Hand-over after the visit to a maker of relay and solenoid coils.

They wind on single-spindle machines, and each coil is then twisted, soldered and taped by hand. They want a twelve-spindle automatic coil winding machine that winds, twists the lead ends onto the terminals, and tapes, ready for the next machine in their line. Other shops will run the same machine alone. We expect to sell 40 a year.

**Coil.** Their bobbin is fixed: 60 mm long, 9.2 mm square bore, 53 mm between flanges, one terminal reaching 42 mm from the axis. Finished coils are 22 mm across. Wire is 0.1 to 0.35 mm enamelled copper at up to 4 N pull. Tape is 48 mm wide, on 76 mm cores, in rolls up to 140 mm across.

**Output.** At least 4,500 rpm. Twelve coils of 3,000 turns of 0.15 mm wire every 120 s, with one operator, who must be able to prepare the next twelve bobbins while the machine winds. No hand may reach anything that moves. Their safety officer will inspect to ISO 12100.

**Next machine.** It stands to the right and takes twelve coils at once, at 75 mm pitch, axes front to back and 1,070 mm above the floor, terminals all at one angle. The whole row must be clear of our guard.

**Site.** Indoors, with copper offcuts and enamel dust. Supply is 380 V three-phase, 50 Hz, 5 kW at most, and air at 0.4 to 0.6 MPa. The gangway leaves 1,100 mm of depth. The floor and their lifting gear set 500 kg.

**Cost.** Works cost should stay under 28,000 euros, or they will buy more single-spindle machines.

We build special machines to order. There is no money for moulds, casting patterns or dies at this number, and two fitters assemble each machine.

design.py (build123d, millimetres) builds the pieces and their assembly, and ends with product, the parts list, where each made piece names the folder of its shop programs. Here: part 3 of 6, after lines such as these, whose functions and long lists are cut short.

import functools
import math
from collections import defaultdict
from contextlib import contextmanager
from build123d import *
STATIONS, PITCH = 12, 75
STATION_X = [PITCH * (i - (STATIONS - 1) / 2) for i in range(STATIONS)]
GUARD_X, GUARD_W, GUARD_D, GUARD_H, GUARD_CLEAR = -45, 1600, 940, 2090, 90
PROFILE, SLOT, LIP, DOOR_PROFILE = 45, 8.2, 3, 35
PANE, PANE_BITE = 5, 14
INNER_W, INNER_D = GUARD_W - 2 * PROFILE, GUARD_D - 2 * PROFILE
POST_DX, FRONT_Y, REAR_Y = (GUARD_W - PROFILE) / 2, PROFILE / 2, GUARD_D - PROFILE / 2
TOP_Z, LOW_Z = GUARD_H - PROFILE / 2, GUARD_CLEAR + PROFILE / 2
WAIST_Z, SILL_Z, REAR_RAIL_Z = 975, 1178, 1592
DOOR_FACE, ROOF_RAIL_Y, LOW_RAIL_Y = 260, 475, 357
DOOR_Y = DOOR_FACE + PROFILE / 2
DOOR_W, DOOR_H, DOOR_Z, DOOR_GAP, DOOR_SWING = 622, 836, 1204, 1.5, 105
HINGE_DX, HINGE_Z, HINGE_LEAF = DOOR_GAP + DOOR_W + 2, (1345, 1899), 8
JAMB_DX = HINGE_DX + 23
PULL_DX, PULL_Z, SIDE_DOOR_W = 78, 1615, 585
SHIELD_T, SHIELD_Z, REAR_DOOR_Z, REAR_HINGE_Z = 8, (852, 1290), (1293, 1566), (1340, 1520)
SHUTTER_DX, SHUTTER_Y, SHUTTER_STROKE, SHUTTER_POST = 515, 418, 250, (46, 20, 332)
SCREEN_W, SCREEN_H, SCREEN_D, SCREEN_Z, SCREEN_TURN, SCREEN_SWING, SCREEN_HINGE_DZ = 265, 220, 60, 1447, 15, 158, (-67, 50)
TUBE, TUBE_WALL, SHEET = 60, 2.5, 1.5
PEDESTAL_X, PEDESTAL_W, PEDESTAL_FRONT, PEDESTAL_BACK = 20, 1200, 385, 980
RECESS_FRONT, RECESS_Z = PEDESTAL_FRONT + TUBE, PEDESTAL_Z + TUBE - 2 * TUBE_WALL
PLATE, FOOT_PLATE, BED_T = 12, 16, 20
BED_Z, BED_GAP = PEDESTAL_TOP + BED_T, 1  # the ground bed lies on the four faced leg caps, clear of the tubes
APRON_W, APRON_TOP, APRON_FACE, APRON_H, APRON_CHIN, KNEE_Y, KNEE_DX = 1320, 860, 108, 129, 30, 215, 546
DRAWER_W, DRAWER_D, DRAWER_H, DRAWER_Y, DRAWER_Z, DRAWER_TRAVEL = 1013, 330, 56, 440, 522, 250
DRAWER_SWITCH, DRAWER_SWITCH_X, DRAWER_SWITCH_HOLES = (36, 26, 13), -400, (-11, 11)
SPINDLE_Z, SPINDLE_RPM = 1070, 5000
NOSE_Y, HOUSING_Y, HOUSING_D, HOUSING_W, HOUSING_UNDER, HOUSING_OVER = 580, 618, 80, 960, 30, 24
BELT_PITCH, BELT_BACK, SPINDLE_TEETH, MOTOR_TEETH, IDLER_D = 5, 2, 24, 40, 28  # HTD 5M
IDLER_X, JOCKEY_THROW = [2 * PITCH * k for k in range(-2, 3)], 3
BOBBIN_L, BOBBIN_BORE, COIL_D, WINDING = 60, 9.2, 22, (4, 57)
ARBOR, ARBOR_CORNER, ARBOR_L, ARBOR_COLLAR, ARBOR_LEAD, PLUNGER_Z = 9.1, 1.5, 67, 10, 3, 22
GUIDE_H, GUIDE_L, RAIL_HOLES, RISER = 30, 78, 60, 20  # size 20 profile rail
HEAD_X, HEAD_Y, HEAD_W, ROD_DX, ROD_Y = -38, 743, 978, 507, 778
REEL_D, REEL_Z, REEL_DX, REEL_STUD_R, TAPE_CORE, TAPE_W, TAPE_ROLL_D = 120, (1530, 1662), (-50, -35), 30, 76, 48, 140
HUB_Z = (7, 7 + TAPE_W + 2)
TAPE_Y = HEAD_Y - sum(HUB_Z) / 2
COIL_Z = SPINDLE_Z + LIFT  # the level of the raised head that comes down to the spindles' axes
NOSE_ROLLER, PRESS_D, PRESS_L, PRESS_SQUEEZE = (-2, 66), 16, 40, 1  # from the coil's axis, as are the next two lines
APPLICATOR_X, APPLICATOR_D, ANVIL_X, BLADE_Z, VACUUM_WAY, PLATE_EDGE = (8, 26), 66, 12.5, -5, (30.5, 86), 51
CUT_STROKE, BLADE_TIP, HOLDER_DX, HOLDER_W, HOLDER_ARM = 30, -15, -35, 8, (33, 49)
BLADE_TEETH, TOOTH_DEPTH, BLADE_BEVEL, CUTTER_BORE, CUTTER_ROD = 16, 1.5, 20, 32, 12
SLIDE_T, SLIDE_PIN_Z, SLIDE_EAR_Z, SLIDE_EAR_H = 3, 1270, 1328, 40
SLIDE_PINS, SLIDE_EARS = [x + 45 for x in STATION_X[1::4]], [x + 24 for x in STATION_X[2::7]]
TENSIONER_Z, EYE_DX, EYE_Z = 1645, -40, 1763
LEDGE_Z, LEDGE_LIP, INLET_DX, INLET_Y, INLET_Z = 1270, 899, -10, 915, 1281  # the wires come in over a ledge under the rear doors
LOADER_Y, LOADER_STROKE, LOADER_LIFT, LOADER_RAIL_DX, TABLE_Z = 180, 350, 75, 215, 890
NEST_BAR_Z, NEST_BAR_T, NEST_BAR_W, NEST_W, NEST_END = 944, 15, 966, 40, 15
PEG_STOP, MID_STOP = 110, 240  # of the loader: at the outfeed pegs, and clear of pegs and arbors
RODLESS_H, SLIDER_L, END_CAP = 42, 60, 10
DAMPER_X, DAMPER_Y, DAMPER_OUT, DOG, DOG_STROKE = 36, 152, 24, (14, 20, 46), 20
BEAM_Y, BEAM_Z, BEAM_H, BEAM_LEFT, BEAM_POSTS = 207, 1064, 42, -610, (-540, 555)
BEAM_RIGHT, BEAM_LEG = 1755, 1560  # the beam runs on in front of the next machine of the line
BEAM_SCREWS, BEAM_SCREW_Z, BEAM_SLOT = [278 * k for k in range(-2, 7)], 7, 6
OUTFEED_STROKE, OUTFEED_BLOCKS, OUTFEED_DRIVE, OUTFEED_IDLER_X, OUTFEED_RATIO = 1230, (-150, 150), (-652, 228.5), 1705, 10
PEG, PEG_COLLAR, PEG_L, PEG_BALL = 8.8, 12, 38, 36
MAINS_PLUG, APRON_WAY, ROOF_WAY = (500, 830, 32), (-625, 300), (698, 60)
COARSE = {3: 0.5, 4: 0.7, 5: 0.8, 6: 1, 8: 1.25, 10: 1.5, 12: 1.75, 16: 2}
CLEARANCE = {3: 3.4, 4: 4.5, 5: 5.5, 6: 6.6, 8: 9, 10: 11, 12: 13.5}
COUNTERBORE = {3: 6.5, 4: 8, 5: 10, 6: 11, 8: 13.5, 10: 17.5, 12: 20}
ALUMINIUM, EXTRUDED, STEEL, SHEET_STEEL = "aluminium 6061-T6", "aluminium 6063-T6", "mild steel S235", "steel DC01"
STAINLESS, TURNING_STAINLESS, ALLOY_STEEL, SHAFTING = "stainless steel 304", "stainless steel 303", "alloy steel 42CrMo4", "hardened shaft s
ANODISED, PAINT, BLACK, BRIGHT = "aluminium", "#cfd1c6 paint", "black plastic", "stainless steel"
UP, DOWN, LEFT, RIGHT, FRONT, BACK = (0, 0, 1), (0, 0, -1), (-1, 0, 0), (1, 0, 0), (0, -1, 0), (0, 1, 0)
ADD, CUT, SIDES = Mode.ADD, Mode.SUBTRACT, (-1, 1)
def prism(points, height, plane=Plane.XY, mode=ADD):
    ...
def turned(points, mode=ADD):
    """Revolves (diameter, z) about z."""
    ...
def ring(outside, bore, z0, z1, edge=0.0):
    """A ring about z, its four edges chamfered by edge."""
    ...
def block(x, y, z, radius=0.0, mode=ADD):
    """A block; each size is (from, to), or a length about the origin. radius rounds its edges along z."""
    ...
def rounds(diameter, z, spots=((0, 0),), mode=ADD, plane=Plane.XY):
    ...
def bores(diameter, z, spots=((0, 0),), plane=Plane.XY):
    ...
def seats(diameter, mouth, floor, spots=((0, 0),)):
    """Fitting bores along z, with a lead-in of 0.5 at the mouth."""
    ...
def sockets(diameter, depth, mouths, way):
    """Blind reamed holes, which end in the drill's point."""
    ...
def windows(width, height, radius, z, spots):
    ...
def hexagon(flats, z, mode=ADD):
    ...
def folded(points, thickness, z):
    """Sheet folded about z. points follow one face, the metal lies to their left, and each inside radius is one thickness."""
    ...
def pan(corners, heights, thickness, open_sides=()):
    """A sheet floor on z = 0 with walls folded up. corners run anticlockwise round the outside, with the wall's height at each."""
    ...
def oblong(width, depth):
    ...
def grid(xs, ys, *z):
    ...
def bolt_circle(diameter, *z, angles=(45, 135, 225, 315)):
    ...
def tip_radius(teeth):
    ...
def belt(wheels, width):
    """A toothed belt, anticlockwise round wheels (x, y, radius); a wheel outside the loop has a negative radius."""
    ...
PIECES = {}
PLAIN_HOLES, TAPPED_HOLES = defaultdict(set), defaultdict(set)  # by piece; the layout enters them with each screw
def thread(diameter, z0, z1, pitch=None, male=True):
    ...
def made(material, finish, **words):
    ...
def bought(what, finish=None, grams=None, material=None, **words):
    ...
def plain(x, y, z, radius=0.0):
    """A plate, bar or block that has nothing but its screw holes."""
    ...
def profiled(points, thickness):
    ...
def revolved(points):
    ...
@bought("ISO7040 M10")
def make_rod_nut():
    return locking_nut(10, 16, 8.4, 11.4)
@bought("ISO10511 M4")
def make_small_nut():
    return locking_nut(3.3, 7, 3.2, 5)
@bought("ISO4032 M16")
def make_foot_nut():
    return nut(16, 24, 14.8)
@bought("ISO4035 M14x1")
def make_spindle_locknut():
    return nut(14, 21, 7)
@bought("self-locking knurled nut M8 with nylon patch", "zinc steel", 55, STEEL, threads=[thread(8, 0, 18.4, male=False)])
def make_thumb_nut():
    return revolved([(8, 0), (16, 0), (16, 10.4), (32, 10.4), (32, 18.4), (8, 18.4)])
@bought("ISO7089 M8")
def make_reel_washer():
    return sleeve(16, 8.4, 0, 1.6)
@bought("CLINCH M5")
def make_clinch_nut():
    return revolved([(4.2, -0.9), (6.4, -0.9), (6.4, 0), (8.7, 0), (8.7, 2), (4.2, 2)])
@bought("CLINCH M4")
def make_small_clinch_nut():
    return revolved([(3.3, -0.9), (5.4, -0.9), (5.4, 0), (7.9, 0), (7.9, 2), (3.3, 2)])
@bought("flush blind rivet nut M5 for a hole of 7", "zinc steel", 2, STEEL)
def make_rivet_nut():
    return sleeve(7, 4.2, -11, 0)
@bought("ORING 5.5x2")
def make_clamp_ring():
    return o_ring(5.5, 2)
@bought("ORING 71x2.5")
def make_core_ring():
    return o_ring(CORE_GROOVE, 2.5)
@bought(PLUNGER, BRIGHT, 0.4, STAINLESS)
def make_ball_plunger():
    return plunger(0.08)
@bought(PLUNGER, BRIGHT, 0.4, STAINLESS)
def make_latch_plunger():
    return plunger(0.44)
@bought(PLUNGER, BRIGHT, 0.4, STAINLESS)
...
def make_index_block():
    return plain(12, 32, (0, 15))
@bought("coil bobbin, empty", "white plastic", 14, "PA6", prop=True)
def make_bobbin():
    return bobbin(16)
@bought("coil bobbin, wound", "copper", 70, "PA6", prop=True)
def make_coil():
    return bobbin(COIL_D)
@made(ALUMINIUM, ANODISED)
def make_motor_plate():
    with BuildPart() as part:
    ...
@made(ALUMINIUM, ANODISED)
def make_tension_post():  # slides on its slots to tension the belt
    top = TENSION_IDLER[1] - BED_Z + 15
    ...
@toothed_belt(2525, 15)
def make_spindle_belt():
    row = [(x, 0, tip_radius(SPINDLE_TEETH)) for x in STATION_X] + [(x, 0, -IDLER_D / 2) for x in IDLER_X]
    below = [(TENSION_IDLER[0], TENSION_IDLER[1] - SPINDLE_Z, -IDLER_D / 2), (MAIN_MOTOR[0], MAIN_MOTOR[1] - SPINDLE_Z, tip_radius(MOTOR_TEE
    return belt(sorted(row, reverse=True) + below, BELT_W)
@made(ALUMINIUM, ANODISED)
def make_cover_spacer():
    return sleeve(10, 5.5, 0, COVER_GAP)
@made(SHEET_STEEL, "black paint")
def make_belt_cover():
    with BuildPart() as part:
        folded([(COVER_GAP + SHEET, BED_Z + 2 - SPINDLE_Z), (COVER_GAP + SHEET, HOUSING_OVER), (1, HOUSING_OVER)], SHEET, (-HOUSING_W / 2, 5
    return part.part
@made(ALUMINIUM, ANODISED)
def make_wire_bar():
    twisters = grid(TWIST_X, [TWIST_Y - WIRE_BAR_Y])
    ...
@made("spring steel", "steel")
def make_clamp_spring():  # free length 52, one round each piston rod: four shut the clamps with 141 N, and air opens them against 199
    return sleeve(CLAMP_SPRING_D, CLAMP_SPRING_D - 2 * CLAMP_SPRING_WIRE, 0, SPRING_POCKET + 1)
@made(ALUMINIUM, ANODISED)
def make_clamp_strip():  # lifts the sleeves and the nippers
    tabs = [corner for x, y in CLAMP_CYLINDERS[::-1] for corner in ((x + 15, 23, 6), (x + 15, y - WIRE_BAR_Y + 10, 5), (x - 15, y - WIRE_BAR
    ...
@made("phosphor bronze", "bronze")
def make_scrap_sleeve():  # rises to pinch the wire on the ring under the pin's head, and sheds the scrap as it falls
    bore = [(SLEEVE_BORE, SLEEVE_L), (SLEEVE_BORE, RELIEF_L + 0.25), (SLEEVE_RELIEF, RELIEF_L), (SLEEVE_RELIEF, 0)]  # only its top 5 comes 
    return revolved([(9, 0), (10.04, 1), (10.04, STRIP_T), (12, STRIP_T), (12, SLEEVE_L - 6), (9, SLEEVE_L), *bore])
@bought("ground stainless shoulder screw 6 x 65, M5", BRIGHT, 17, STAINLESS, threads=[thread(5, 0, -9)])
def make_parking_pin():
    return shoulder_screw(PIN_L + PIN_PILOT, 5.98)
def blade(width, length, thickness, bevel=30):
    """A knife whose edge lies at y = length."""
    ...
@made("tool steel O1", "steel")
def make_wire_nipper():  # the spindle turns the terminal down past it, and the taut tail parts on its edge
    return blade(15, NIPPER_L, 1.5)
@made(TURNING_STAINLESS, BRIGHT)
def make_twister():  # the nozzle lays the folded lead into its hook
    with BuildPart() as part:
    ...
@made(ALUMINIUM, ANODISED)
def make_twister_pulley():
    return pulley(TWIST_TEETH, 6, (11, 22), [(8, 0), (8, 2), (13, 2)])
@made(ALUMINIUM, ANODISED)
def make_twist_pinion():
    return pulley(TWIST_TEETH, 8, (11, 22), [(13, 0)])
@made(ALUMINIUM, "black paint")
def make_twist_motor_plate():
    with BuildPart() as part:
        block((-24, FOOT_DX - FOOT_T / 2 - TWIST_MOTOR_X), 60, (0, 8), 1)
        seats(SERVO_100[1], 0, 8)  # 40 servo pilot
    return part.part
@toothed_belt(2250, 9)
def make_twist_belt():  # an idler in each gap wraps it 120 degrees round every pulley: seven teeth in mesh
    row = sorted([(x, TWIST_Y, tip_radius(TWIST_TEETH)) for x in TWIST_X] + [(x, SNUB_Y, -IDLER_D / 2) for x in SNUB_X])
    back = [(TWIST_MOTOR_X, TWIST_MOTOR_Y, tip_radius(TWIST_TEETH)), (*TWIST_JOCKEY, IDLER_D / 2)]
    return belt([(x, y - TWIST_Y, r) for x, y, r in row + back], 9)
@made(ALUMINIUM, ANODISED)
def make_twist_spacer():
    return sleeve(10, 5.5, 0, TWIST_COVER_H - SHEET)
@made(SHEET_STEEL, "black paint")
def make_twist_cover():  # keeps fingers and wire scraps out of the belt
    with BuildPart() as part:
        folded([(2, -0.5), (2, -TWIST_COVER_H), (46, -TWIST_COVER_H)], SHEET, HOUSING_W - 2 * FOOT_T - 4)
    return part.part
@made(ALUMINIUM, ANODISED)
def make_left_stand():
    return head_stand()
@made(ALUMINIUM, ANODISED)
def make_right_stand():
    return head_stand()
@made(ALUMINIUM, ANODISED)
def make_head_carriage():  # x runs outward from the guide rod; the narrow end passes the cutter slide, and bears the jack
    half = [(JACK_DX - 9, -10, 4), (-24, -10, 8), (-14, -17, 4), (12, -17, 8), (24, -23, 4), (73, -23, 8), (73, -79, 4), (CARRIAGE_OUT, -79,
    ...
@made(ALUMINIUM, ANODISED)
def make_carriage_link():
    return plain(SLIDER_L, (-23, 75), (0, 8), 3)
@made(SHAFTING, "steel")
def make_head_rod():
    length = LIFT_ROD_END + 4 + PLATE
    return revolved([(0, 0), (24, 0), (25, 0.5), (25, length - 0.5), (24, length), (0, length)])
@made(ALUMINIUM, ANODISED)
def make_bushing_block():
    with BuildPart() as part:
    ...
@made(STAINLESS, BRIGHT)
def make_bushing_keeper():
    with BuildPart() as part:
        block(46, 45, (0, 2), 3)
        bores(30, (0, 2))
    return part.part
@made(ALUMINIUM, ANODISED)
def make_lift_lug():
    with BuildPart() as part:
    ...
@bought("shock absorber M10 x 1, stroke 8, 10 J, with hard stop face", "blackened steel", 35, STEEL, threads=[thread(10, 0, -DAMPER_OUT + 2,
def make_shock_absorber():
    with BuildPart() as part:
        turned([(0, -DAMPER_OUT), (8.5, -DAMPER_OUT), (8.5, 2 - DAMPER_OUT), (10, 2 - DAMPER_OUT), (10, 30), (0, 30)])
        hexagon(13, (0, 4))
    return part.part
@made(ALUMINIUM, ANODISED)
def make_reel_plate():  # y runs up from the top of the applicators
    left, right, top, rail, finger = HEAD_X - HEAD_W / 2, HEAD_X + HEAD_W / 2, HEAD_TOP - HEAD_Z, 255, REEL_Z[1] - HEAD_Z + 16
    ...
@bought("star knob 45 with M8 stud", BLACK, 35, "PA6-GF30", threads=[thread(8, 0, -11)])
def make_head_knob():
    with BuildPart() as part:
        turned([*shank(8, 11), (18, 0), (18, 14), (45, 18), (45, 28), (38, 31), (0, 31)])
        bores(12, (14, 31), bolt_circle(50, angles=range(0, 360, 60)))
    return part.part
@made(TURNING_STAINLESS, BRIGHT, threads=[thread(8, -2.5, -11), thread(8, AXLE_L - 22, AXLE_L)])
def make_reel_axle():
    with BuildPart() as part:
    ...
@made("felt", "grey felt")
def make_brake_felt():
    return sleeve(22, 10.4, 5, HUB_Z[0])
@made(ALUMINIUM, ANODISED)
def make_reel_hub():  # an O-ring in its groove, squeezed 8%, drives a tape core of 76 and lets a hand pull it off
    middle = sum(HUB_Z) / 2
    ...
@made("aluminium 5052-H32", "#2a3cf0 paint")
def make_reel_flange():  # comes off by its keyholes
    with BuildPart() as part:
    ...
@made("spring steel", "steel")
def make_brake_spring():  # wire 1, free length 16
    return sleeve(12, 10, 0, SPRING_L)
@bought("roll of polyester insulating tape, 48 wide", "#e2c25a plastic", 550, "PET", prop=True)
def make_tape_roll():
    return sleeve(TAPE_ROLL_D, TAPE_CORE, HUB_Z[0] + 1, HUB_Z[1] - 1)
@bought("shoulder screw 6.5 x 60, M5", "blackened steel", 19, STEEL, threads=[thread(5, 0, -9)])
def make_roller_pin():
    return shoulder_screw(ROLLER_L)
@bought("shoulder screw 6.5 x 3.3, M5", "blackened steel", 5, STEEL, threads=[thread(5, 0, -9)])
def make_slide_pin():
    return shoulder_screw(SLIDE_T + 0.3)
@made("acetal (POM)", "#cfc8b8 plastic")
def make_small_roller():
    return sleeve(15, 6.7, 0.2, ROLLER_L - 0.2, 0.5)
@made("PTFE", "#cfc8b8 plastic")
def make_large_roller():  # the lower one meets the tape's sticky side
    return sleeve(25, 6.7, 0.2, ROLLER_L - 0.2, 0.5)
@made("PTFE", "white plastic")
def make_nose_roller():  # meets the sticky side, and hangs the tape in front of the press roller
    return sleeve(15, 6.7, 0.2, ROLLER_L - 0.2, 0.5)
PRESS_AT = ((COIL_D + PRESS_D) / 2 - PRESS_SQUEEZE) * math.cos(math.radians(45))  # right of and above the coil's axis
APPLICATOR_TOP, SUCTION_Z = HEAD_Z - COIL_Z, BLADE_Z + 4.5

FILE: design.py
@made("acetal (POM)", "white plastic")
def make_applicator():  # about the coil's axis. Its leg goes between the bobbin's flanges, and ends in an anvil with a slot for the blade
    (left, right), heel, middle = APPLICATOR_X, VACUUM_WAY[0] + 4.5, sum(HUB_Z) / 2
    with BuildPart() as part:
        prism([(left, APPLICATOR_TOP), (left, 10.5), (ANVIL_X, 6, 8), (ANVIL_X, BLADE_Z - 5), (heel, BLADE_Z - 5), (heel, 6), (right, 14, 8), (right, APPLICATOR_TOP)], APPLICATOR_D)
        for flange in ((0, HUB_Z[0]), (HUB_Z[1], APPLICATOR_D)):
            block((0, heel), (BLADE_Z - 5, 47), flange, mode=CUT)  # clears the terminals as they turn
        for centre, height, length, radius, floor in ((PRESS_AT + 1, PRESS_D + 4, PRESS_L + 2, 2.2, PRESS_AT + PRESS_D / 2 + 1),  # roller pocket
                                                      (SUCTION_Z, 3.4, PRESS_L, 1.6, ANVIL_X + 1),  # suction groove
                                                      (BLADE_Z - 0.5, 2.4, APPLICATOR_D, 1.1, ANVIL_X + 4.5)):  # blade slot
            with BuildSketch(Plane.YZ) as pocket:
                with Locations((centre, middle)):
                    RectangleRounded(height, length, radius)
            extrude(pocket.sketch, floor, mode=CUT)
        bores(4, HUB_Z, [(PRESS_AT, PRESS_AT)])
        sockets(2.5, VACUUM_WAY[0] - ANVIL_X - 1, [(ANVIL_X + 1, SUCTION_Z, middle)], RIGHT)
        sockets(4, 16 - SUCTION_Z, [(VACUUM_WAY[0], 14, middle)], FRONT)  # vacuum port
    return part.part


@made("acetal (POM)", "white plastic")
def make_applicator_cover():
    return plain((-18, 51), (APPLICATOR_TOP - 75, APPLICATOR_TOP), (0, 3), 7)


@bought("soft sponge roller 16 x 40 on an acetal bush, bore 4", "dark grey plastic", 3, "foam")
def make_press_roller():  # turns freely, and presses with 4 N at its squeeze of 1
    with BuildPart() as part:
        ring(PRESS_D, 4.1, -PRESS_L / 2, PRESS_L / 2)
        ring(7, 4.1, -PRESS_L / 2 - 0.8, PRESS_L / 2 + 0.8)
    return part.part


@bought("ground stainless pin 4 x 50, oversize", BRIGHT, 5, STAINLESS)
def make_press_pin():
    return revolved([(0, HUB_Z[0]), (3.2, HUB_Z[0]), (4.08, HUB_Z[0] + 1), (4.08, HUB_Z[1]), (0, HUB_Z[1])])


CUTTER_AXIS = CUTTER_BORE / 2 + 5  # behind the reel plate


@made(STAINLESS, BRIGHT)
def make_cutter_slide():  # a strip behind the reel plate, with an ear for each cylinder; z = 0 is level with the coils
    low, high, ear = HOLDER_ARM[0], SLIDE_PIN_Z - COIL_Z + 10, SLIDE_EAR_Z - COIL_Z
    left, right = STATION_X[0] + HOLDER_DX - 6, STATION_X[-1] + HOLDER_DX + 6
    stems = [(x + dx, z) for x in SLIDE_EARS[::-1] for dx, z in ((45, high), (45, ear + SLIDE_EAR_H / 2), (12, ear + SLIDE_EAR_H / 2), (12, high))]
    with BuildPart() as part:
        prism([(left, low), (right, low), (right, high), *stems, (left, high)], SLIDE_T, Plane.XZ.offset(-SLIDE_T))
        for x in SLIDE_EARS:
            folded([(x, CUTTER_AXIS + 9), (x, 0), (x + 14, 0)], SLIDE_T, (ear - SLIDE_EAR_H / 2, ear + SLIDE_EAR_H / 2))
        with BuildSketch(Plane.XZ.offset(-SLIDE_T)) as slots:
            with Locations(*[(x - CUT_STROKE / 2, SLIDE_PIN_Z - COIL_Z) for x in SLIDE_PINS]):
                SlotCenterToCenter(CUT_STROKE + 1, 6.8)
        extrude(slots.sketch, SLIDE_T, mode=CUT)
    return part.part


@made(ALUMINIUM, ANODISED)
def make_blade_holder():  # reaches over the turning terminal, and down between the flanges
    (low, high), middle = HOLDER_ARM, TAPE_Y - HEAD_Y - PLATE
    return profiled([(0, low), (0, high), (middle + 4, high, 8), (middle - 20, 10, 8), (middle - 20, BLADE_Z), (middle + 20, BLADE_Z), (middle + 20, low, 7)], HOLDER_W)


@made("tool steel O1", "steel")
def make_tape_blade():  # its saw teeth pierce the tape across the anvil's slot
    width, length = TAPE_W + 2, BLADE_TIP - HOLDER_DX + HOLDER_W / 2
    half = width / BLADE_TEETH / 2 - 0.15
    with BuildPart() as part:
        add(blade(width, length, 1, BLADE_BEVEL))
        with BuildSketch() as gullets:
            with GridLocations(width / BLADE_TEETH, 0, BLADE_TEETH, 1):
                Polygon((0, length - TOOTH_DEPTH), (half, length), (-half, length), align=None)
        extrude(gullets.sketch, 1, mode=CUT)
    return part.part


@made("foam", "#b5533c plastic")
def make_tape_clamp():  # silicone sponge, which the tape doesn't stick to. It leads the teeth by 1, and holds the tape on the anvil with 12 N
    return plain(TAPE_W, (HOLDER_W, BLADE_TIP + 1 - HOLDER_DX + HOLDER_W / 2), (-8, 0))


@made("foam", "#b5533c plastic")
def make_tape_wiper():  # sponge under the blade; with the head on its jacks it gives 1 on the coil, and wipes the tail down
    return plain(TAPE_W, (HOLDER_W - 0.5, HOLDER_W + 11.5), (1, 5), 1)


@made("PC", "clear")
def make_back_shield():  # screwed to the bed, both stands and the ledge: 200 N in its middle bends it 5, of 8 to the nozzle frame
    with BuildPart() as part:
        block(INNER_W + 20, SHIELD_Z, (0, SHIELD_T), 8)
        bores(8, (0, SHIELD_T), [(GUARD_X - x - INLET_DX, INLET_Z) for x in STATION_X])
    return part.part


@made(ALUMINIUM, ANODISED)
def make_tensioner_rail():
    return plain(980, (-14, TENSIONER_Z - REAR_RAIL_Z + 35), (0, 6), 4)


@made("aluminium 5052-H32", PAINT)
def make_wire_ledge():  # closes the guard between the back shield and the rear doors
    with BuildPart() as part:
        folded([(LEDGE_LIP, 20), (LEDGE_LIP, 0), (PEDESTAL_BACK - 2, 0), (PEDESTAL_BACK - 2, -22)], 2, INNER_W - 6)
    return part.part


# ======== Loader and outfeed ========

LOADER_MID, LIFT_Y = LOADER_Y + LOADER_STROKE / 2, RECESS_FRONT + PLATE + 32
BOBBIN_Y, BOBBIN_Z, NEST_Z = NOSE_Y - ARBOR_COLLAR - LOADER_STROKE, SPINDLE_Z - LOADER_LIFT, NEST_BAR_Z + NEST_BAR_T


@made(ALUMINIUM, ANODISED)
def make_loader_table():
    with BuildPart() as part:
        block(2 * LOADER_RAIL_DX + 40, LOADER_STROKE + SLIDER_L + 2 * END_CAP, (0, PLATE), 6)
        windows(150, 190, 15, (0, PLATE), [(-115, -95)])  # none lies under the shutter
        windows(150, 70, 15, (0, PLATE), [(115, -35)])
        windows(100, 160, 15, (0, PLATE), grid((-140, 140), [115]))
    return part.part


@made("phosphor bronze", "bronze")
def make_stop_guide():  # takes the loader's push off the rod of the stop cylinder
    with BuildPart() as part:
        block(44, 24, (0, 25))
        block(DOG[0] + 0.1, 24, (13 - DOG[1] / 2 - 0.1, 25), mode=CUT)
    return part.part


@made(ALLOY_STEEL, "steel")
def make_stop_dog():  # the loader's shock absorber meets its flat side: 1.9 J over 8 is 240 N
    return plain(*DOG[:2], (0, DOG[2]))


@made(ALUMINIUM, ANODISED)
def make_damper_lug():
    return plain(20, (4, DAMPER_OUT), (TABLE_Z + PLATE + 3 - NEST_BAR_Z, 0))


@made(ALUMINIUM, ANODISED)
def make_shutter_post():
    return plain(SHUTTER_POST[0], (0, SHUTTER_POST[1]), (0, SHUTTER_POST[2]))


@made("PC", "clear")
def make_shutter():  # stands between the nests and the spindles, and closes round the lowered loader table; y runs up from the bed
    deck, edge, side = TABLE_Z + PLATE - BED_Z + 4, LOADER_RAIL_DX + 25, SHUTTER_DX + SHUTTER_POST[0] / 2 + 4
    half = [(28, deck + 38, 7), (28, deck), (LOADER_RAIL_DX - 15, deck), (LOADER_RAIL_DX - 15, deck + 18, 7), (edge, deck + 18, 7), (edge, 6), (side, 6, 4), (side, SHUTTER_POST[2], 8)]
    return profiled(half + [(-u, *rest) for u, *rest in half[::-1]], SHIELD_T)


def inner_screen(side):
    return plain((side * (SHUTTER_DX - SHUTTER_POST[0] / 2), GUARD_X + side * (INNER_W / 2 - 3)), (2, SHUTTER_POST[2]), (-SHIELD_T, 0), 6)


@made("PC", "clear")
def make_left_inner_screen():
    return inner_screen(-1)


@made("PC", "clear")
def make_right_inner_screen():
    return inner_screen(1)


@made(ALUMINIUM, ANODISED)
def make_loader_spacer():
    return plain(50, 44, (GUIDE_H, RODLESS_H), 2)


@made(ALUMINIUM, ANODISED)
def make_nest_bar():
    return plain(NEST_BAR_W, (-31, 39), (0, NEST_BAR_T))


NEST_LEDGE, NEST_TOP, NEST_CHANNEL, NEST_PLAY = BOBBIN_Z - NEST_Z - 20, BOBBIN_Z - NEST_Z + 1, 13, 0.3
NEST_LAND = (NEST_PLAY - WINDING[1], -WINDING[0] - NEST_PLAY)  # midway between the bobbin's flanges
LEAD_IN, LEAD_ANGLE = 2, 30
NEST_MOUTHS = [(16 + NEST_PLAY, (NEST_LAND[1], 6), NEST_TOP), (COIL_D / 2 + 1, (-BOBBIN_L - 12, 6), NEST_TOP),
               (9, (-BOBBIN_L, NEST_LAND[0]), NEST_TOP - NEST_CHANNEL)]  # half width, length and level of the edges that lead the flanges in


@made(ALUMINIUM, "chrome")
def make_nest():  # the origin lies under the bobbin's terminal flange
    with BuildPart() as part:
        block(NEST_W, (-BOBBIN_L - 5, -0.5), (0, NEST_TOP), 1)
        block(COIL_D + 2, (-BOBBIN_L - 5, 0), (NEST_TOP - NEST_CHANNEL, NEST_TOP), mode=CUT)  # passes the taped coil
        for half, radius, start in ((16, 5, -NEST_LAND[1] - 10), (11, 3.1, -NEST_LAND[0])):  # a pocket locates each flange
            wall = [(half + NEST_PLAY, NEST_LEDGE, radius), (half + NEST_PLAY, NEST_TOP)]
            prism(wall + [(-u, *rest) for u, *rest in wall[::-1]], 10, Plane.XZ.offset(start), CUT)
        for half, (front, back), level in NEST_MOUTHS:
            with BuildSketch(Plane.XY.offset(level)) as mouth:
                with Locations((0, (front + back) / 2)):
                    RectangleRounded(2 * (half + LEAD_IN), back - front + 2 * LEAD_IN, LEAD_IN + NEST_PLAY)
            extrude(mouth.sketch, -LEAD_IN / math.tan(math.radians(LEAD_ANGLE)), taper=LEAD_ANGLE, mode=CUT)
    return part.part


@made(ALUMINIUM, ANODISED)
def make_nest_end():
    return plain(NEST_END, 60, (0, NEST_TOP), 2)


@made(ALUMINIUM, ANODISED)
def make_post_foot():
    return plain(110, 70, (0, PLATE), 4)


POST_Z, POST_H = APRON_TOP - SHEET + PLATE, 165.5


@made(ALUMINIUM, ANODISED)
def make_beam_post():
    with BuildPart() as part:
        block(110, (0, POST_H), (0, 20))
        windows(24, 11, 5.5, (13, 20), grid((-38, 38), [POST_H - 10]))
        windows(19.6, 6.6, 3.3, (0, 20), grid((-38, 38), [POST_H - 10]))
    return part.part

@made(ALUMINIUM, ANODISED)
def make_beam_cleat():
    with BuildPart() as part:
        block(104, (0, 34), (-54, 0))
        block(104, (0, 22), (-54, POST_Z + POST_H - BEAM_Z), mode=CUT)
        block(104, (PLATE + 2, 34), (-3, 0), mode=CUT)  # passes the shuttle's guide blocks
    return part.part


@made(ALUMINIUM, ANODISED)
def make_outfeed_beam():
    return plain((BEAM_LEFT, BEAM_RIGHT), (0, PLATE), (0, BEAM_H))


@made(SHEET_STEEL, PAINT)
def make_beam_cover():
    middle = BEAM_SCREWS[len(BEAM_SCREWS) // 2]
    with BuildPart() as part:
        folded([(51, 64), (-SHEET, 64), (-SHEET, -2)], SHEET, (BEAM_LEFT + 1, BEAM_RIGHT))
        with BuildSketch(Plane.YZ):  # the middle screw places it; the others have slots under their heads
            with Locations(*[(BEAM_SCREW_Z, x) for x in BEAM_SCREWS if x != middle]):
                SlotOverall(BEAM_SLOT, CLEARANCE[4], rotation=90)
        extrude(amount=-SHEET, mode=CUT)
    return part.part


@made(ALUMINIUM, ANODISED)
def make_outfeed_head():
    joint, face = BEAM_LEFT - OUTFEED_DRIVE[0], BEAM_Y + PLATE - OUTFEED_DRIVE[1]
    with BuildPart() as part:
        block((-44, joint), 72, (0, BEAM_H))
        block((joint, joint + 40), (face, 36), (0, BEAM_H))
        bores(64, (0, 30))
        seats(40, 30, BEAM_H)  # gearbox pilot
    return part.part


@made(SHEET_STEEL, PAINT)
def make_drive_cover():
    with BuildPart() as part:
        pan([(-50, -37.5), (42, -37.5), (42, 37.5), (-50, 37.5)], [60, 60, 88, 88], SHEET, open_sides=[1])
    return part.part


IDLER_BLOCK_H = 35.5


@made(ALUMINIUM, ANODISED)
def make_idler_block():
    return plain(50, (0, 26), (0, IDLER_BLOCK_H))


SHUTTLE_Y, SHUTTLE_Z = BEAM_Y + PLATE + GUIDE_H, BEAM_Z + BEAM_H / 2
OUTFEED_IDLER = (OUTFEED_IDLER_X, OUTFEED_DRIVE[1] + tip_radius(SPINDLE_TEETH) - IDLER_D / 2)


PEG_X = [x + dx for dx in (0, -PITCH / 2) for x in STATION_X]
SHUTTLE_ENDS = (min(PEG_X) - 17, max(PEG_X) + 17)


@made(ALUMINIUM, ANODISED)
def make_shuttle():  # one set of pegs keeps the next bobbins while the nests fetch the coils to the other
    right, left = (-x for x in SHUTTLE_ENDS)  # seen from behind
    with BuildPart() as part:
        prism([(right, -23, 3), (right, 22, 3), (25, 22, 6), (25, 38, 3), (-25, 38, 3), (-25, 22, 6), (left, 22, 3), (left, -23, 3)], 8)
        seats(8, 8, 0, [(-x, SPINDLE_Z - SHUTTLE_Z) for x in PEG_X])
    return part.part


@made("acetal (POM)", BLACK)
def make_idler_shroud():  # shuts in the belt's nip, leaving a slit for each run
    with BuildPart() as part:
        block((-30, 48), (BEAM_Y + 0.5 - OUTFEED_IDLER[1], 22), (0, 20), 3)
        block((-40, 18), 36, (0, 17.5), 12, CUT)
        block((-30, -19), 22, (0, 17.5), 2)
    return part.part


@made(ALUMINIUM, ANODISED)
def make_sensor_pad():  # brings a sensor to 1 from the shuttle
    return plain((-10, 20), 36, (0, GUIDE_H - 9))


LEG_PLATE_D = 40


@made(ALUMINIUM, ANODISED)
def make_leg_plate():
    return plain(90, LEG_PLATE_D, (-PLATE, 0))


@made(ALUMINIUM, ANODISED)
def make_belt_clamp():  # its grooves take four teeth of each end of the belt
    with BuildPart() as part:
        block(44, (11, 38), (-10, 0))
        block(44, (24, 38), (-BELT_BACK, 0), mode=CUT)
        windows(3.3, 16, 1.65, (-BELT_BACK - 2.2, 0), [(BELT_PITCH * (k - 3.5), 32.5) for k in range(8)])
    return part.part


@made(TURNING_STAINLESS, BRIGHT)
def make_coil_peg():  # its square keeps the bobbin's angle, and a sprung ball keeps it on
    with BuildPart() as part:
        turned([(0, -7.5), (7, -7.5), (7.97, -7), (7.97, 0), (14, 0), (14, PEG_COLLAR), (0, PEG_COLLAR)])
        square_mandrel(PEG, PEG_COLLAR, PEG_COLLAR + PEG_L)
        sockets(4, 5, [(0, PEG / 2, PEG_BALL)], FRONT)
        block(10, (3.5, 6), (-7.5, -1), mode=CUT)  # flat for the set screw
    return part.part


@toothed_belt(4820, 9)
def make_outfeed_belt():
    return belt([(0, 0, tip_radius(SPINDLE_TEETH)), (OUTFEED_IDLER[0] - OUTFEED_DRIVE[0], OUTFEED_IDLER[1] - OUTFEED_DRIVE[1], IDLER_D / 2)], 9)


# ======== Guard ========


def slot_profile(length, size=PROFILE, core=6.8):
    """Four-slot aluminium profile along z."""
    k = size / PROFILE
    half = [(23, SLOT / 2), (PROFILE / 2 - LIP, SLOT / 2), (PROFILE / 2 - LIP, 11.5), (13, 11.5), (8, 6.5)]
    with BuildPart() as part:
        with BuildSketch():
            RectangleRounded(size, size, 2)
            Circle(core / 2, mode=CUT)
            with PolarLocations(0, 4):
                Polygon(*[(u * k, v * k) for u, v in half + [(u, -v) for u, v in half[::-1]]], align=None, mode=CUT)
            with GridLocations(34 * k, 34 * k, 2, 2):
                Rectangle(7.4 * k, 7.4 * k, mode=CUT)
        extrude(amount=length)
    return part.part


DOOR_POST_L, JAMB_L, DOOR_RAIL_L = TOP_Z - WAIST_Z - PROFILE, TOP_Z - SILL_Z - PROFILE, DOOR_W - 2 * DOOR_PROFILE


@made(EXTRUDED, ANODISED)
def make_front_left_post():
    return slot_profile(GUARD_H - GUARD_CLEAR)


@made(EXTRUDED, ANODISED)
def make_front_right_post():
    return slot_profile(GUARD_H - GUARD_CLEAR)


@made(EXTRUDED, ANODISED)
def make_rear_left_post():
    return slot_profile(GUARD_H - GUARD_CLEAR)


@made(EXTRUDED, ANODISED)
def make_rear_right_post():
    return slot_profile(GUARD_H - GUARD_CLEAR)


@made(EXTRUDED, ANODISED)
def make_left_top_rail():
    return slot_profile(INNER_D)


@made(EXTRUDED, ANODISED)
def make_right_top_rail():
    return slot_profile(INNER_D)


@made(EXTRUDED, ANODISED)
def make_waist_rail():
    return slot_profile(INNER_D)


@made(EXTRUDED, ANODISED)
def make_sill_rail():
    return slot_profile(INNER_D)


@made(EXTRUDED, ANODISED)
def make_low_rail():
    return slot_profile(INNER_D)


@made(EXTRUDED, ANODISED)
def make_cross_rail():
    return slot_profile(INNER_W)


@made(EXTRUDED, ANODISED)
def make_door_beam():
    return slot_profile(INNER_W)


@made(EXTRUDED, ANODISED)
def make_door_post():
    return slot_profile(DOOR_POST_L)


@made(EXTRUDED, ANODISED)
def make_right_door_post():  # stands on the sill rail, so that the coils pass under it
    return slot_profile(JAMB_L)


@made(EXTRUDED, ANODISED)
def make_beam_leg():
    return slot_profile(BEAM_Z - PLATE - GUARD_CLEAR)


@made(EXTRUDED, ANODISED)
def make_jamb():
    return slot_profile(JAMB_L)


@made(EXTRUDED, ANODISED)
def make_door_stile():
    return slot_profile(DOOR_H, DOOR_PROFILE, 5)


@made(EXTRUDED, ANODISED)
def make_door_rail():
    return slot_profile(DOOR_RAIL_L, DOOR_PROFILE, 5)


@made(EXTRUDED, ANODISED)
def make_side_door_rail():
    return slot_profile(SIDE_DOOR_W - 2 * DOOR_PROFILE, DOOR_PROFILE, 5)


def pane(width, height):
    """A pane for an opening; it reaches into the slots all round."""
    with BuildPart() as part:
        block(width + 2 * PANE_BITE, height + 2 * PANE_BITE, (SLOT / 2 - PANE, SLOT / 2))
        chamfer(part.edges().filter_by(Axis.Z), 2 * PANE_BITE + 1)
    return part.part


@made("PC", "#c9d2cf plastic")
def make_low_pane():
    return pane(INNER_D, WAIST_Z - LOW_Z - PROFILE)


@made("PC", "clear")
def make_side_pane():
    return pane(REAR_Y - DOOR_Y - PROFILE, DOOR_POST_L)


WING_W = DOOR_Y - FRONT_Y - PROFILE


@made("PC", "clear")
def make_left_wing_pane():
    return pane(WING_W, DOOR_POST_L)


@made("PC", "clear")
def make_right_wing_pane():
    return pane(WING_W, JAMB_L)


@made("PC", "clear")
def make_transfer_pane():  # beam, shuttle and coils pass through it into the next machine's guard
    middle_y, middle_z = GUARD_D / 2, (WAIST_Z + SILL_Z) / 2
    with BuildPart() as part:
        add(pane(INNER_D, SILL_Z - WAIST_Z - PROFILE))
        block((BEAM_Y - 9 - middle_y, BOBBIN_Y + PEG_STOP + 8 - middle_y), (SPINDLE_Z - 28 - middle_z, BEAM_Z + 70 - middle_z), 20, 7, CUT)
    return part.part


@made("PC", "clear")
def make_rear_door():  # for threading the tensioners
    return plain((DOOR_GAP, INNER_W / 2 - 3), REAR_DOOR_Z, SHIELD_T, 4)


@made(STAINLESS, BRIGHT)
def make_nut_strip():
    return plain(20, 54, (0, 5), 3)


@made(SHEET_STEEL, PAINT)
def make_shield_return():  # closes the slot between a rear post and the back shield
    with BuildPart() as part:
        folded([(-12, 0), (PROFILE / 2 - 1, 0), (PROFILE / 2 - 1, PEDESTAL_BACK - GUARD_D - 3)], SHEET, SHIELD_Z[1] - SHIELD_Z[0])
    return part.part


@made("PC", "clear")
def make_narrow_pane():
    with BuildPart() as part:
        add(pane(POST_DX - JAMB_DX - PROFILE, JAMB_L))
        windows(12, 44, 5, 20, [(0, JAMB_L / 2 + 12)])  # for the lamp's lead
    return part.part


@made("PC", "clear")
def make_rear_pane():
    return pane(INNER_W, TOP_Z - REAR_RAIL_Z - PROFILE)


@made("PC", "#c9cbe0 plastic")
def make_front_roof_pane():
    with BuildPart() as part:
        add(pane(INNER_W, WING_W))
        bores(10, 20, [(ROOF_WAY[0] - GUARD_X, ROOF_WAY[1] - (FRONT_Y + DOOR_Y) / 2)])  # for the stack light's lead
    return part.part


@made("PC", "#c9cbe0 plastic")
def make_middle_roof_pane():
    return pane(INNER_W, ROOF_RAIL_Y - DOOR_Y - PROFILE)


@made("PC", "#c9cbe0 plastic")
def make_rear_roof_pane():
    return pane(INNER_W, REAR_Y - ROOF_RAIL_Y - PROFILE)


DOOR_MID_Z, DOOR_LIGHT, DOOR_BITE = DOOR_Z + DOOR_H / 2, DOOR_H - 2 * DOOR_PROFILE, 10


def glazing(door_width, bite, corner, thickness, mode=ADD):
    """A sheet that reaches bite into a door's slots, its corners cut off."""
    with BuildSketch() as sketch:
        Rectangle(door_width - 2 * DOOR_PROFILE + 2 * bite, DOOR_LIGHT + 2 * bite)
        chamfer(sketch.vertices(), corner)
    extrude(sketch.sketch, thickness / 2, both=True, mode=mode)


def door_pane(door_width):
    with BuildPart() as part:
        glazing(door_width, DOOR_BITE, 2 * DOOR_BITE + 1, PANE)
        windows(36, 96, 4, PANE, [(PULL_DX - DOOR_GAP - door_width / 2, PULL_Z - DOOR_MID_Z)])
    return part.part


@made("PC", "clear")
def make_door_pane():
    return door_pane(DOOR_W)


@made("PC", "clear")
def make_side_door_pane():
    return door_pane(SIDE_DOOR_W)


def door_gasket(door_width):
    """A channel round the pane's edge, with a lip on each face of it."""
    light = door_width - 2 * DOOR_PROFILE
    with BuildPart() as part:
        glazing(door_width, DOOR_BITE + 1, 2 * DOOR_BITE + 1, SLOT * DOOR_PROFILE / PROFILE)
        block(light, DOOR_LIGHT, 12)
        block(light - 8, DOOR_LIGHT - 8, 12, mode=CUT)
        glazing(door_width, DOOR_BITE, 2 * DOOR_BITE + 1, PANE, CUT)
    return part.part


@bought("glazing channel for a pane of 5, 2700 long", "black rubber", 110, "rubber EPDM")
def make_door_gasket():
    return door_gasket(DOOR_W)


@bought("glazing channel for a pane of 5, 2630 long", "black rubber", 107, "rubber EPDM")
def make_side_door_gasket():
    return door_gasket(SIDE_DOOR_W)


def end_cap(size, core):
    with BuildPart() as part:
        block(size, size, (0, 2.5), 2)
        fillet(part.faces().sort_by(Axis.Z)[-1].edges(), 1)
        turned([(0, -6), (core - 1, -6), (core + 0.08, -5), (core + 0.08, 0), (0, 0)])
    return part.part


@bought("end cap for a 35 profile, with ribbed peg", BLACK, 4, "PA6")
def make_stile_cap():
    return end_cap(DOOR_PROFILE, 5)


@bought("end cap for a 45 profile, with ribbed peg", "light grey plastic", 6, "PA6")
def make_post_cap():
    return end_cap(PROFILE, 6.8)


PULL = "flush pull 122 x 50"


@bought(PULL, "chrome", 70, "zinc")
def make_door_pull():
    with BuildPart() as part:
        block(50, 122, (0, 6), 4)
        block(28, 90, (0, 6), 3, CUT)
    return part.part


@bought(PULL, BLACK, 15, "ABS")
def make_door_pull_cup():
    with BuildPart() as part:
        block(35, 95, (-18, 0), 4)
        block(28, 90, (-16, 0), 3, CUT)
    return part.part


@bought("pane retainer clip for slot 8", "#dfe0f0 plastic", 7, "PA6")
def make_pane_clip():
    with BuildPart() as part:
        face = PANE - SLOT / 2
        prism([(face, -7), (SLOT / 2, -7), (SLOT / 2, 0), (21, 0), (21, 8), (9, 24), (face, 24)], 24, Plane.YZ.offset(-12))
    return part.part


DOOR_HINGE = "profile hinge 58 x 58 with a stop at 105 degrees"


@bought(DOOR_HINGE, ANODISED, 55, "zinc")
def make_fixed_leaf():
    stop = math.radians(DOOR_SWING)
    with BuildPart() as part:
        block((-31, -6.5), (0, HINGE_LEAF), 58)
        rounds(5, 58)
        for z in ((-29, -10), (10, 29)):
            rounds(12, z)
            block((-7, 0), (0, HINGE_LEAF), z)
            prism([(0, 0), (-11, 0), (11 * math.cos(stop), -11 * math.sin(stop))], z[1] - z[0], Plane.XY.offset(z[0]))
    return part.part


@bought(DOOR_HINGE, ANODISED, 45, "zinc")
def make_door_leaf():
    with BuildPart() as part:
        block((6.5, 27), (0, HINGE_LEAF), 58)
        block((0, 7), (0, 5), 19.8)
        rounds(12, 19.8)
        bores(5.1, 20)
    return part.part


SCREEN_HINGE = "friction torque hinge 42, 2 N m"


@bought(SCREEN_HINGE, BLACK, 25, "zinc")
def make_post_leaf():
    with BuildPart() as part:
        block((-6, -1), (0, 34), (-21, 0))
        turned([(0, -21), (11, -21), (11, 0), (6, 0), (6, 21.2), (9, 21.2), (9, 23), (0, 23)])
    return part.part


@bought(SCREEN_HINGE, BLACK, 20, "zinc")
def make_screen_leaf():
    with BuildPart() as part:
        block((1, 6), (0, 40), (0.1, 21.1))
        rounds(11, (0.1, 21.1))
        bores(6.04, (0, 22))
    return part.part


@made(SHEET_STEEL, PAINT)
def make_screen_box():
    with BuildPart() as part:
        pan(oblong(SCREEN_W, SCREEN_H), [SCREEN_D] * 4, SHEET)
        windows(216.4, 150.4, 2, (0, SHEET), [(0, 8)])
        bores(25.2, (SCREEN_H / 2 - SHEET, SCREEN_H / 2), [(10, 22)], Plane.XZ)
    return part.part


@made(SHEET_STEEL, PAINT)
def make_screen_back():
    half = SCREEN_H / 2 - SHEET
    with BuildPart() as part:
        folded([(-20, -half), (0, -half), (0, half), (-20, half)], 2, SCREEN_W - 4)
    return part.part


@bought("levelling foot 72, M12, with locknut", "chrome", 260, STEEL, threads=[thread(12, GUARD_CLEAR, GUARD_CLEAR + 25)])
def make_guard_foot():
    with BuildPart() as part:
        turned([(0, 0), (72, 0), (72, 10), (62, 22), (42, 32), (20, 36), (12, 36), (12, GUARD_CLEAR + 25), (0, GUARD_CLEAR + 25)])
        hexagon(17, (36, 46))
        hexagon(18, (GUARD_CLEAR - 6, GUARD_CLEAR))
    return part.part


# ======== Layout: where each copy sits, what it moves with, and the order in which it goes in ========

PLACE, BODY, COUNT = {}, {}, defaultdict(int)
JOINS, JOINTS, COUPLES, DRIVES, STOPS, SPRINGS, BENCHES = [], [], [], [], [], [], [[]]
MACHINE = Location()


def at(x, y, z, way=UP, across=None):
    """A place with its z along way. Its x lies along across, or so that its y points up."""
    return Plane((x, y, z), x_dir=across or (RIGHT if abs(Vector(way).Z) > 0.99 else Vector(UP).cross(Vector(way))), z_dir=way).location


def point(place, spot):
    return tuple(round(v, 3) + 0.0 for v in (place * Pos(*spot)).position)


def heading(place, way):
    return tuple(round(v, 5) + 0.0 for v in (place * Pos(*way)).position - place.position)


def opposite(way):
    return tuple(-v for v in way)


def several(things):
    return things if isinstance(things, list) else [things]


def piece_of(name):
    return name.rpartition("-")[0]


def copy(piece, place, body="frame"):
    COUNT[piece] += 1
    name = f"{piece}-{COUNT[piece]}"
    PLACE[name], BODY[name] = place, body
    return name


def step(names, side, travel=50, **words):
    """side is the way that the copies come from, or a list of straight moves from their place outward."""
    way = {"path": side} if isinstance(side, list) else {"from": side, "travel": travel}
    BENCHES[-1].append({"put": several(names), **(way if side and BENCHES[-1] else {}), **words})


def join(names, others, kind):
    names, others = several(names), several(others)
    count = max(len(names), len(others))
    JOINS.extend([names[k * len(names) // count], others[k * len(others) // count], kind] for k in range(count))


def fit_unit(parts, places, side, travel=50, **words):
    """Puts in one step the parts (piece, body) at each place, and gives the copies of each part."""
    spots = several(places)
    names = [[copy(piece, place, body[k] if isinstance(body, list) else body) for k, place in enumerate(spots)] for piece, body in parts]
    step(sum(names, []), side, travel, **words)
    return names if isinstance(places, list) else [name for name, in names]


def fit(piece, places, side=None, body="frame", travel=50, **joins):
    (names,) = fit_unit([(piece, body)], places, side, travel)
    for kind, others in joins.items():
        join(names, others, kind)
    return names


def fit_belt(piece, place, body="frame"):
    return fit_unit([(piece, body)], place, None, in_place="wound")[0]


@contextmanager
def aside(group, side, travel=None):
    """What is fitted inside is built on the bench, and goes in as one."""
    BENCHES.append([])
    yield
    steps = BENCHES.pop()
    BENCHES[-1].append({"group": group, "steps": steps})
    step("@" + group, side, travel)


def enter_hole(table, name, seat, above, *sizes):
    own = PLACE[name].inverse() * seat
    table[piece_of(name)].add((point(own, (0, 0, above)), heading(own, DOWN), *sizes))

def screw_copy(kind, size, seat, into):
    d, length = map(int, size[1:].split("x"))
    piece = f"{kind} screw {size}"
    PIECES[piece] = {"bought": {"Cap": "ISO4762 ", "Button": "ISO7380 ", "Set": "ISO4026 "}[kind] + size}
    return copy(piece, seat, BODY[into]), d, length


def screws(size, held, spots, side, into, sink=0, frame=None, also=None, kind="Cap", path=None, **words):
    """Screws each held copy down. spots are the heads' seats and side the way they face, in the held copy's own frame or in frame."""
    seated = [(name, (frame or PLACE[name]) * at(*spot, side)) for name in several(held) for spot in spots]
    by_side = defaultdict(list)
    for k, (name, seat) in enumerate(seated):
        target, *between = (several(names)[k * len(several(names)) // len(seated)] for names in (into, also) if names)
        screw, d, length = screw_copy(kind, size, seat, target)
        by_side[heading(seat, UP)].append(screw)
        for passed in (name, *between):
            enter_hole(PLAIN_HOLES, passed, seat, 0, CLEARANCE[d], length)
        if sink:
            enter_hole(PLAIN_HOLES, name, seat, sink, COUNTERBORE[d], sink)
        enter_hole(TAPPED_HOLES, target, seat, 0, d, COARSE[d], length)
    for way, names in by_side.items():
        step(names, path or way, **{"travel": length + sink + 5, **words})


button_screws = functools.partial(screws, kind="Button")


def set_screws(size, hubs, tips, side=BACK):
    """Set screws in each hub, their points at tips."""
    names = []
    for hub, tip in grid(several(hubs), several(tips)):
        seat = PLACE[hub] * at(*tip, side) * Pos(0, 0, int(size.partition("x")[2]))
        screw, d, length = screw_copy("Set", size, seat, hub)
        enter_hole(TAPPED_HOLES, hub, seat, 8, d, COARSE[d], 8 + length)
        names.append(screw)
    step(names, heading(seat, UP), min(4 * length, 40))


SHEET_NUTS = {"Small clinch nut": (5.4, "press"), "Clinch nut": (6.4, "press"), "Rivet nut": (7, "crimp")}  # hole, join


def sheet_nuts(sheet, spots, side, piece="Small clinch nut", frame=None):
    """Nuts that give thin sheet or tube a full thread. They go in from side, at spots in the sheet's own frame or in frame."""
    seats = [(frame or PLACE[sheet]) * at(*spot, side) for spot in spots]
    hole, kind = SHEET_NUTS[piece]
    for seat in seats:
        enter_hole(PLAIN_HOLES, sheet, seat, 0, hole, 3)
    return fit(piece, seats, heading(seats[0], UP), BODY[sheet], 15, **{kind: sheet})


def studs(names, into):
    """Taps into for the threaded end of each copy."""
    for k, name in enumerate(several(names)):
        male = PIECES[piece_of(name)]["threads"][0]
        run = male["to"][2] - male["from"][2]
        seat = PLACE[name] * at(*male["from"], DOWN if run > 0 else UP)
        enter_hole(TAPPED_HOLES, several(into)[k * len(several(into)) // len(several(names))], seat, 3, male["d"], male["pitch"], abs(run) + 3)
    return names


def slot_nuts(spots, out, along, piece="Slot nut", lip=LIP):
    """Hammer nuts dropped into a profile's slot at spots on its face, and turned across."""
    return [fit_unit([(piece, body)], at(*spot, out, along) * Pos(0, 0, -lip), out, 15, turn={"at": spot, "axis": out, "angle": 90})[0]
            for *spot, body in (s if len(s) == 4 else (*s, "frame") for s in spots)]


def joint(name, kind, on, spot, axis, limits=None, **words):
    JOINTS.append({"name": name, "type": kind, "on": on, "moves": name, "at": spot, "axis": axis, **({"range": limits} if limits else {}), **words})


def couple(follows, drive, between, **words):
    COUPLES.append({"follows": follows, "drive": drive, "between": between, **words})


def drive(name, by, rated, peak, speed, **words):
    DRIVES.append({"joint": name, "by": by, "rated": rated, "peak": peak, "speed": speed, **words})


def servo(piece, face, place, into, turning, size, plugs=0):
    """Bolts a servo on; plugs turns its case about the shaft."""
    case, rotor = copy(piece, place * Rot(0, 0, plugs), BODY[into]), copy(piece + " rotor", place, turning)
    step([case, rotor], heading(place, DOWN), face[4] + 5)
    screws(size, case, bolt_circle(face[2], -round(face[0] / 7.5)), DOWN, into)
    return [case, rotor]


def fit_pulley(piece, places, body, flat, size="M4x8", z=6):
    names = fit(piece, places, heading(several(places)[0], UP), body, 40)
    set_screws(size, names, (0, flat, z))
    return names


def jockey(place, into, path=None):
    """An eccentric idler; its screw lies on the side of the place's y."""
    screws("M6x25", fit("Jockey", place, path or heading(place, UP)), [(0, JOCKEY_THROW, 16)], UP, into, 6.5, path=path)


def tension_roller_on(piece, place, plate, thickness, size):
    """A roller on the belt's back. It is pushed along its slot to tension the belt, and clamped from the plate's far side."""
    roller = fit(piece, place, heading(place, UP), BODY[plate], 30)
    seat = place * at(0, 0, -thickness, DOWN)
    screw, d, length = screw_copy("Cap", size, seat, roller)
    enter_hole(TAPPED_HOLES, roller, seat, 0, d, COARSE[d], length)
    step(screw, heading(seat, UP), length + 5)


def end_stop(place, base):
    """A buffer whose face lies at the place, on a block further along its x."""
    with aside(f"end stop {COUNT['Stop block'] + 1}", heading(place, UP), 40):
        stop = fit("Stop block", place * Pos(END_BUFFER, 0, 0), body=BODY[base])
        buffer = studs(fit("End buffer", place * at(END_BUFFER, 0, 20, LEFT), heading(place, LEFT), BODY[base]), stop)
    screws("M6x30", stop, grid([STOP_BLOCK / 2], (-13, 13), 21), UP, base, 7)
    return buffer


def upright_stop(place, base):
    """A buffer behind the shock absorbers of an air slide."""
    return studs(fit("Buffer", place * Pos(8, 0, 0), heading(place, UP), BODY[base]), base)


def earth_lug(place, into, size="M5x10", through=None):
    button_screws(size, fit("Earth lug", place, heading(place, UP), travel=15), [(0, 0, 1)], UP, into, also=through)


def bearings(piece, places, side, housing, turning, travel=15):
    outer, inner = fit_unit([(piece + " outer", BODY[housing]), (piece + " inner", turning)], places, side, travel)
    join(outer, housing, "press")
    return inner


def guide(rail, track, base, body, blocks, travel, stop=None):
    """A rail on base with its blocks. The track's x is the machine's coordinate along the travel."""
    length, middle, up = rail_length(blocks, travel), (min(blocks) + max(blocks) + sum(travel)) / 2, heading(track, UP)
    fixed = copy(rail, track * Pos(middle, 0, 0), BODY[base])
    moving = [copy("Guide block", track * Pos(s, 0, 0), body) for s in blocks]
    step([fixed, *moving], up)
    count = int((length - 20) // RAIL_HOLES) + 1
    by_shift = defaultdict(list)  # the blocks are slid off the holes that they cover
    for x in (RAIL_HOLES * (k - (count - 1) / 2) for k in range(count)):
        by_shift[next(shift for shift in (0, *range(int(travel[0]), int(travel[1]) + 1, 10)) if all(abs(middle + x - s - shift) > GUIDE_L / 2 + 5 for s in blocks))].append((x, 0, 9))
    for shift, spots in by_shift.items():
        screws("M5x16", fixed, spots, UP, base, 8.5, **({"aside": dict.fromkeys(moving, heading(track, (shift, 0, 0)))} if shift else {}))
    if stop:
        ends = [stop(track * Pos(middle + side * length / 2, 0, 0) * Rot(0, 0, 90 - 90 * side), base) for side in SIDES]
        STOPS.extend({"joint": body, "at": end, "between": [met, buffer]} for end, met, buffer in zip(travel, moving, ends))
    return moving


def screw_to_blocks(plate, blocks, sink=5.5, size="M5x12", spacers=None):
    for k, name in enumerate(blocks):
        screws(size, plate, grid((-18, 18), (-16, 16), GUIDE_H + int(size[3:]) - 5.5), UP, name, sink, PLACE[name], spacers and spacers[k])


def support(place, into, turning, ring=None):
    housing, inner = fit_unit([("Screw support", BODY[into]), ("Screw support inner", turning)], place, heading(place, UP))
    screws("M4x35" if ring else "M4x16", housing, bolt_circle(44, 23), UP, into, 4, also=ring)
    return inner


def screw_force(lead, torque):
    return round(0.9 * 2 * math.pi * torque * 1000 / lead, -1)


def air_force(bore, count=1, pressure=0.4):
    return round(count * pressure * math.pi * bore**2 / 4)


def air_drive(name, by, bore, count, speed, **words):  # at 0.4 and 0.6 MPa; by names the first of the cylinders that work together
    drive(name, by, air_force(bore, count), air_force(bore, count, 0.6), speed, **words)


def behind_drawer(y, way):
    return at(DRAWER_SWITCH_X, y, DRAWER_Z + DRAWER_H / 2, way)
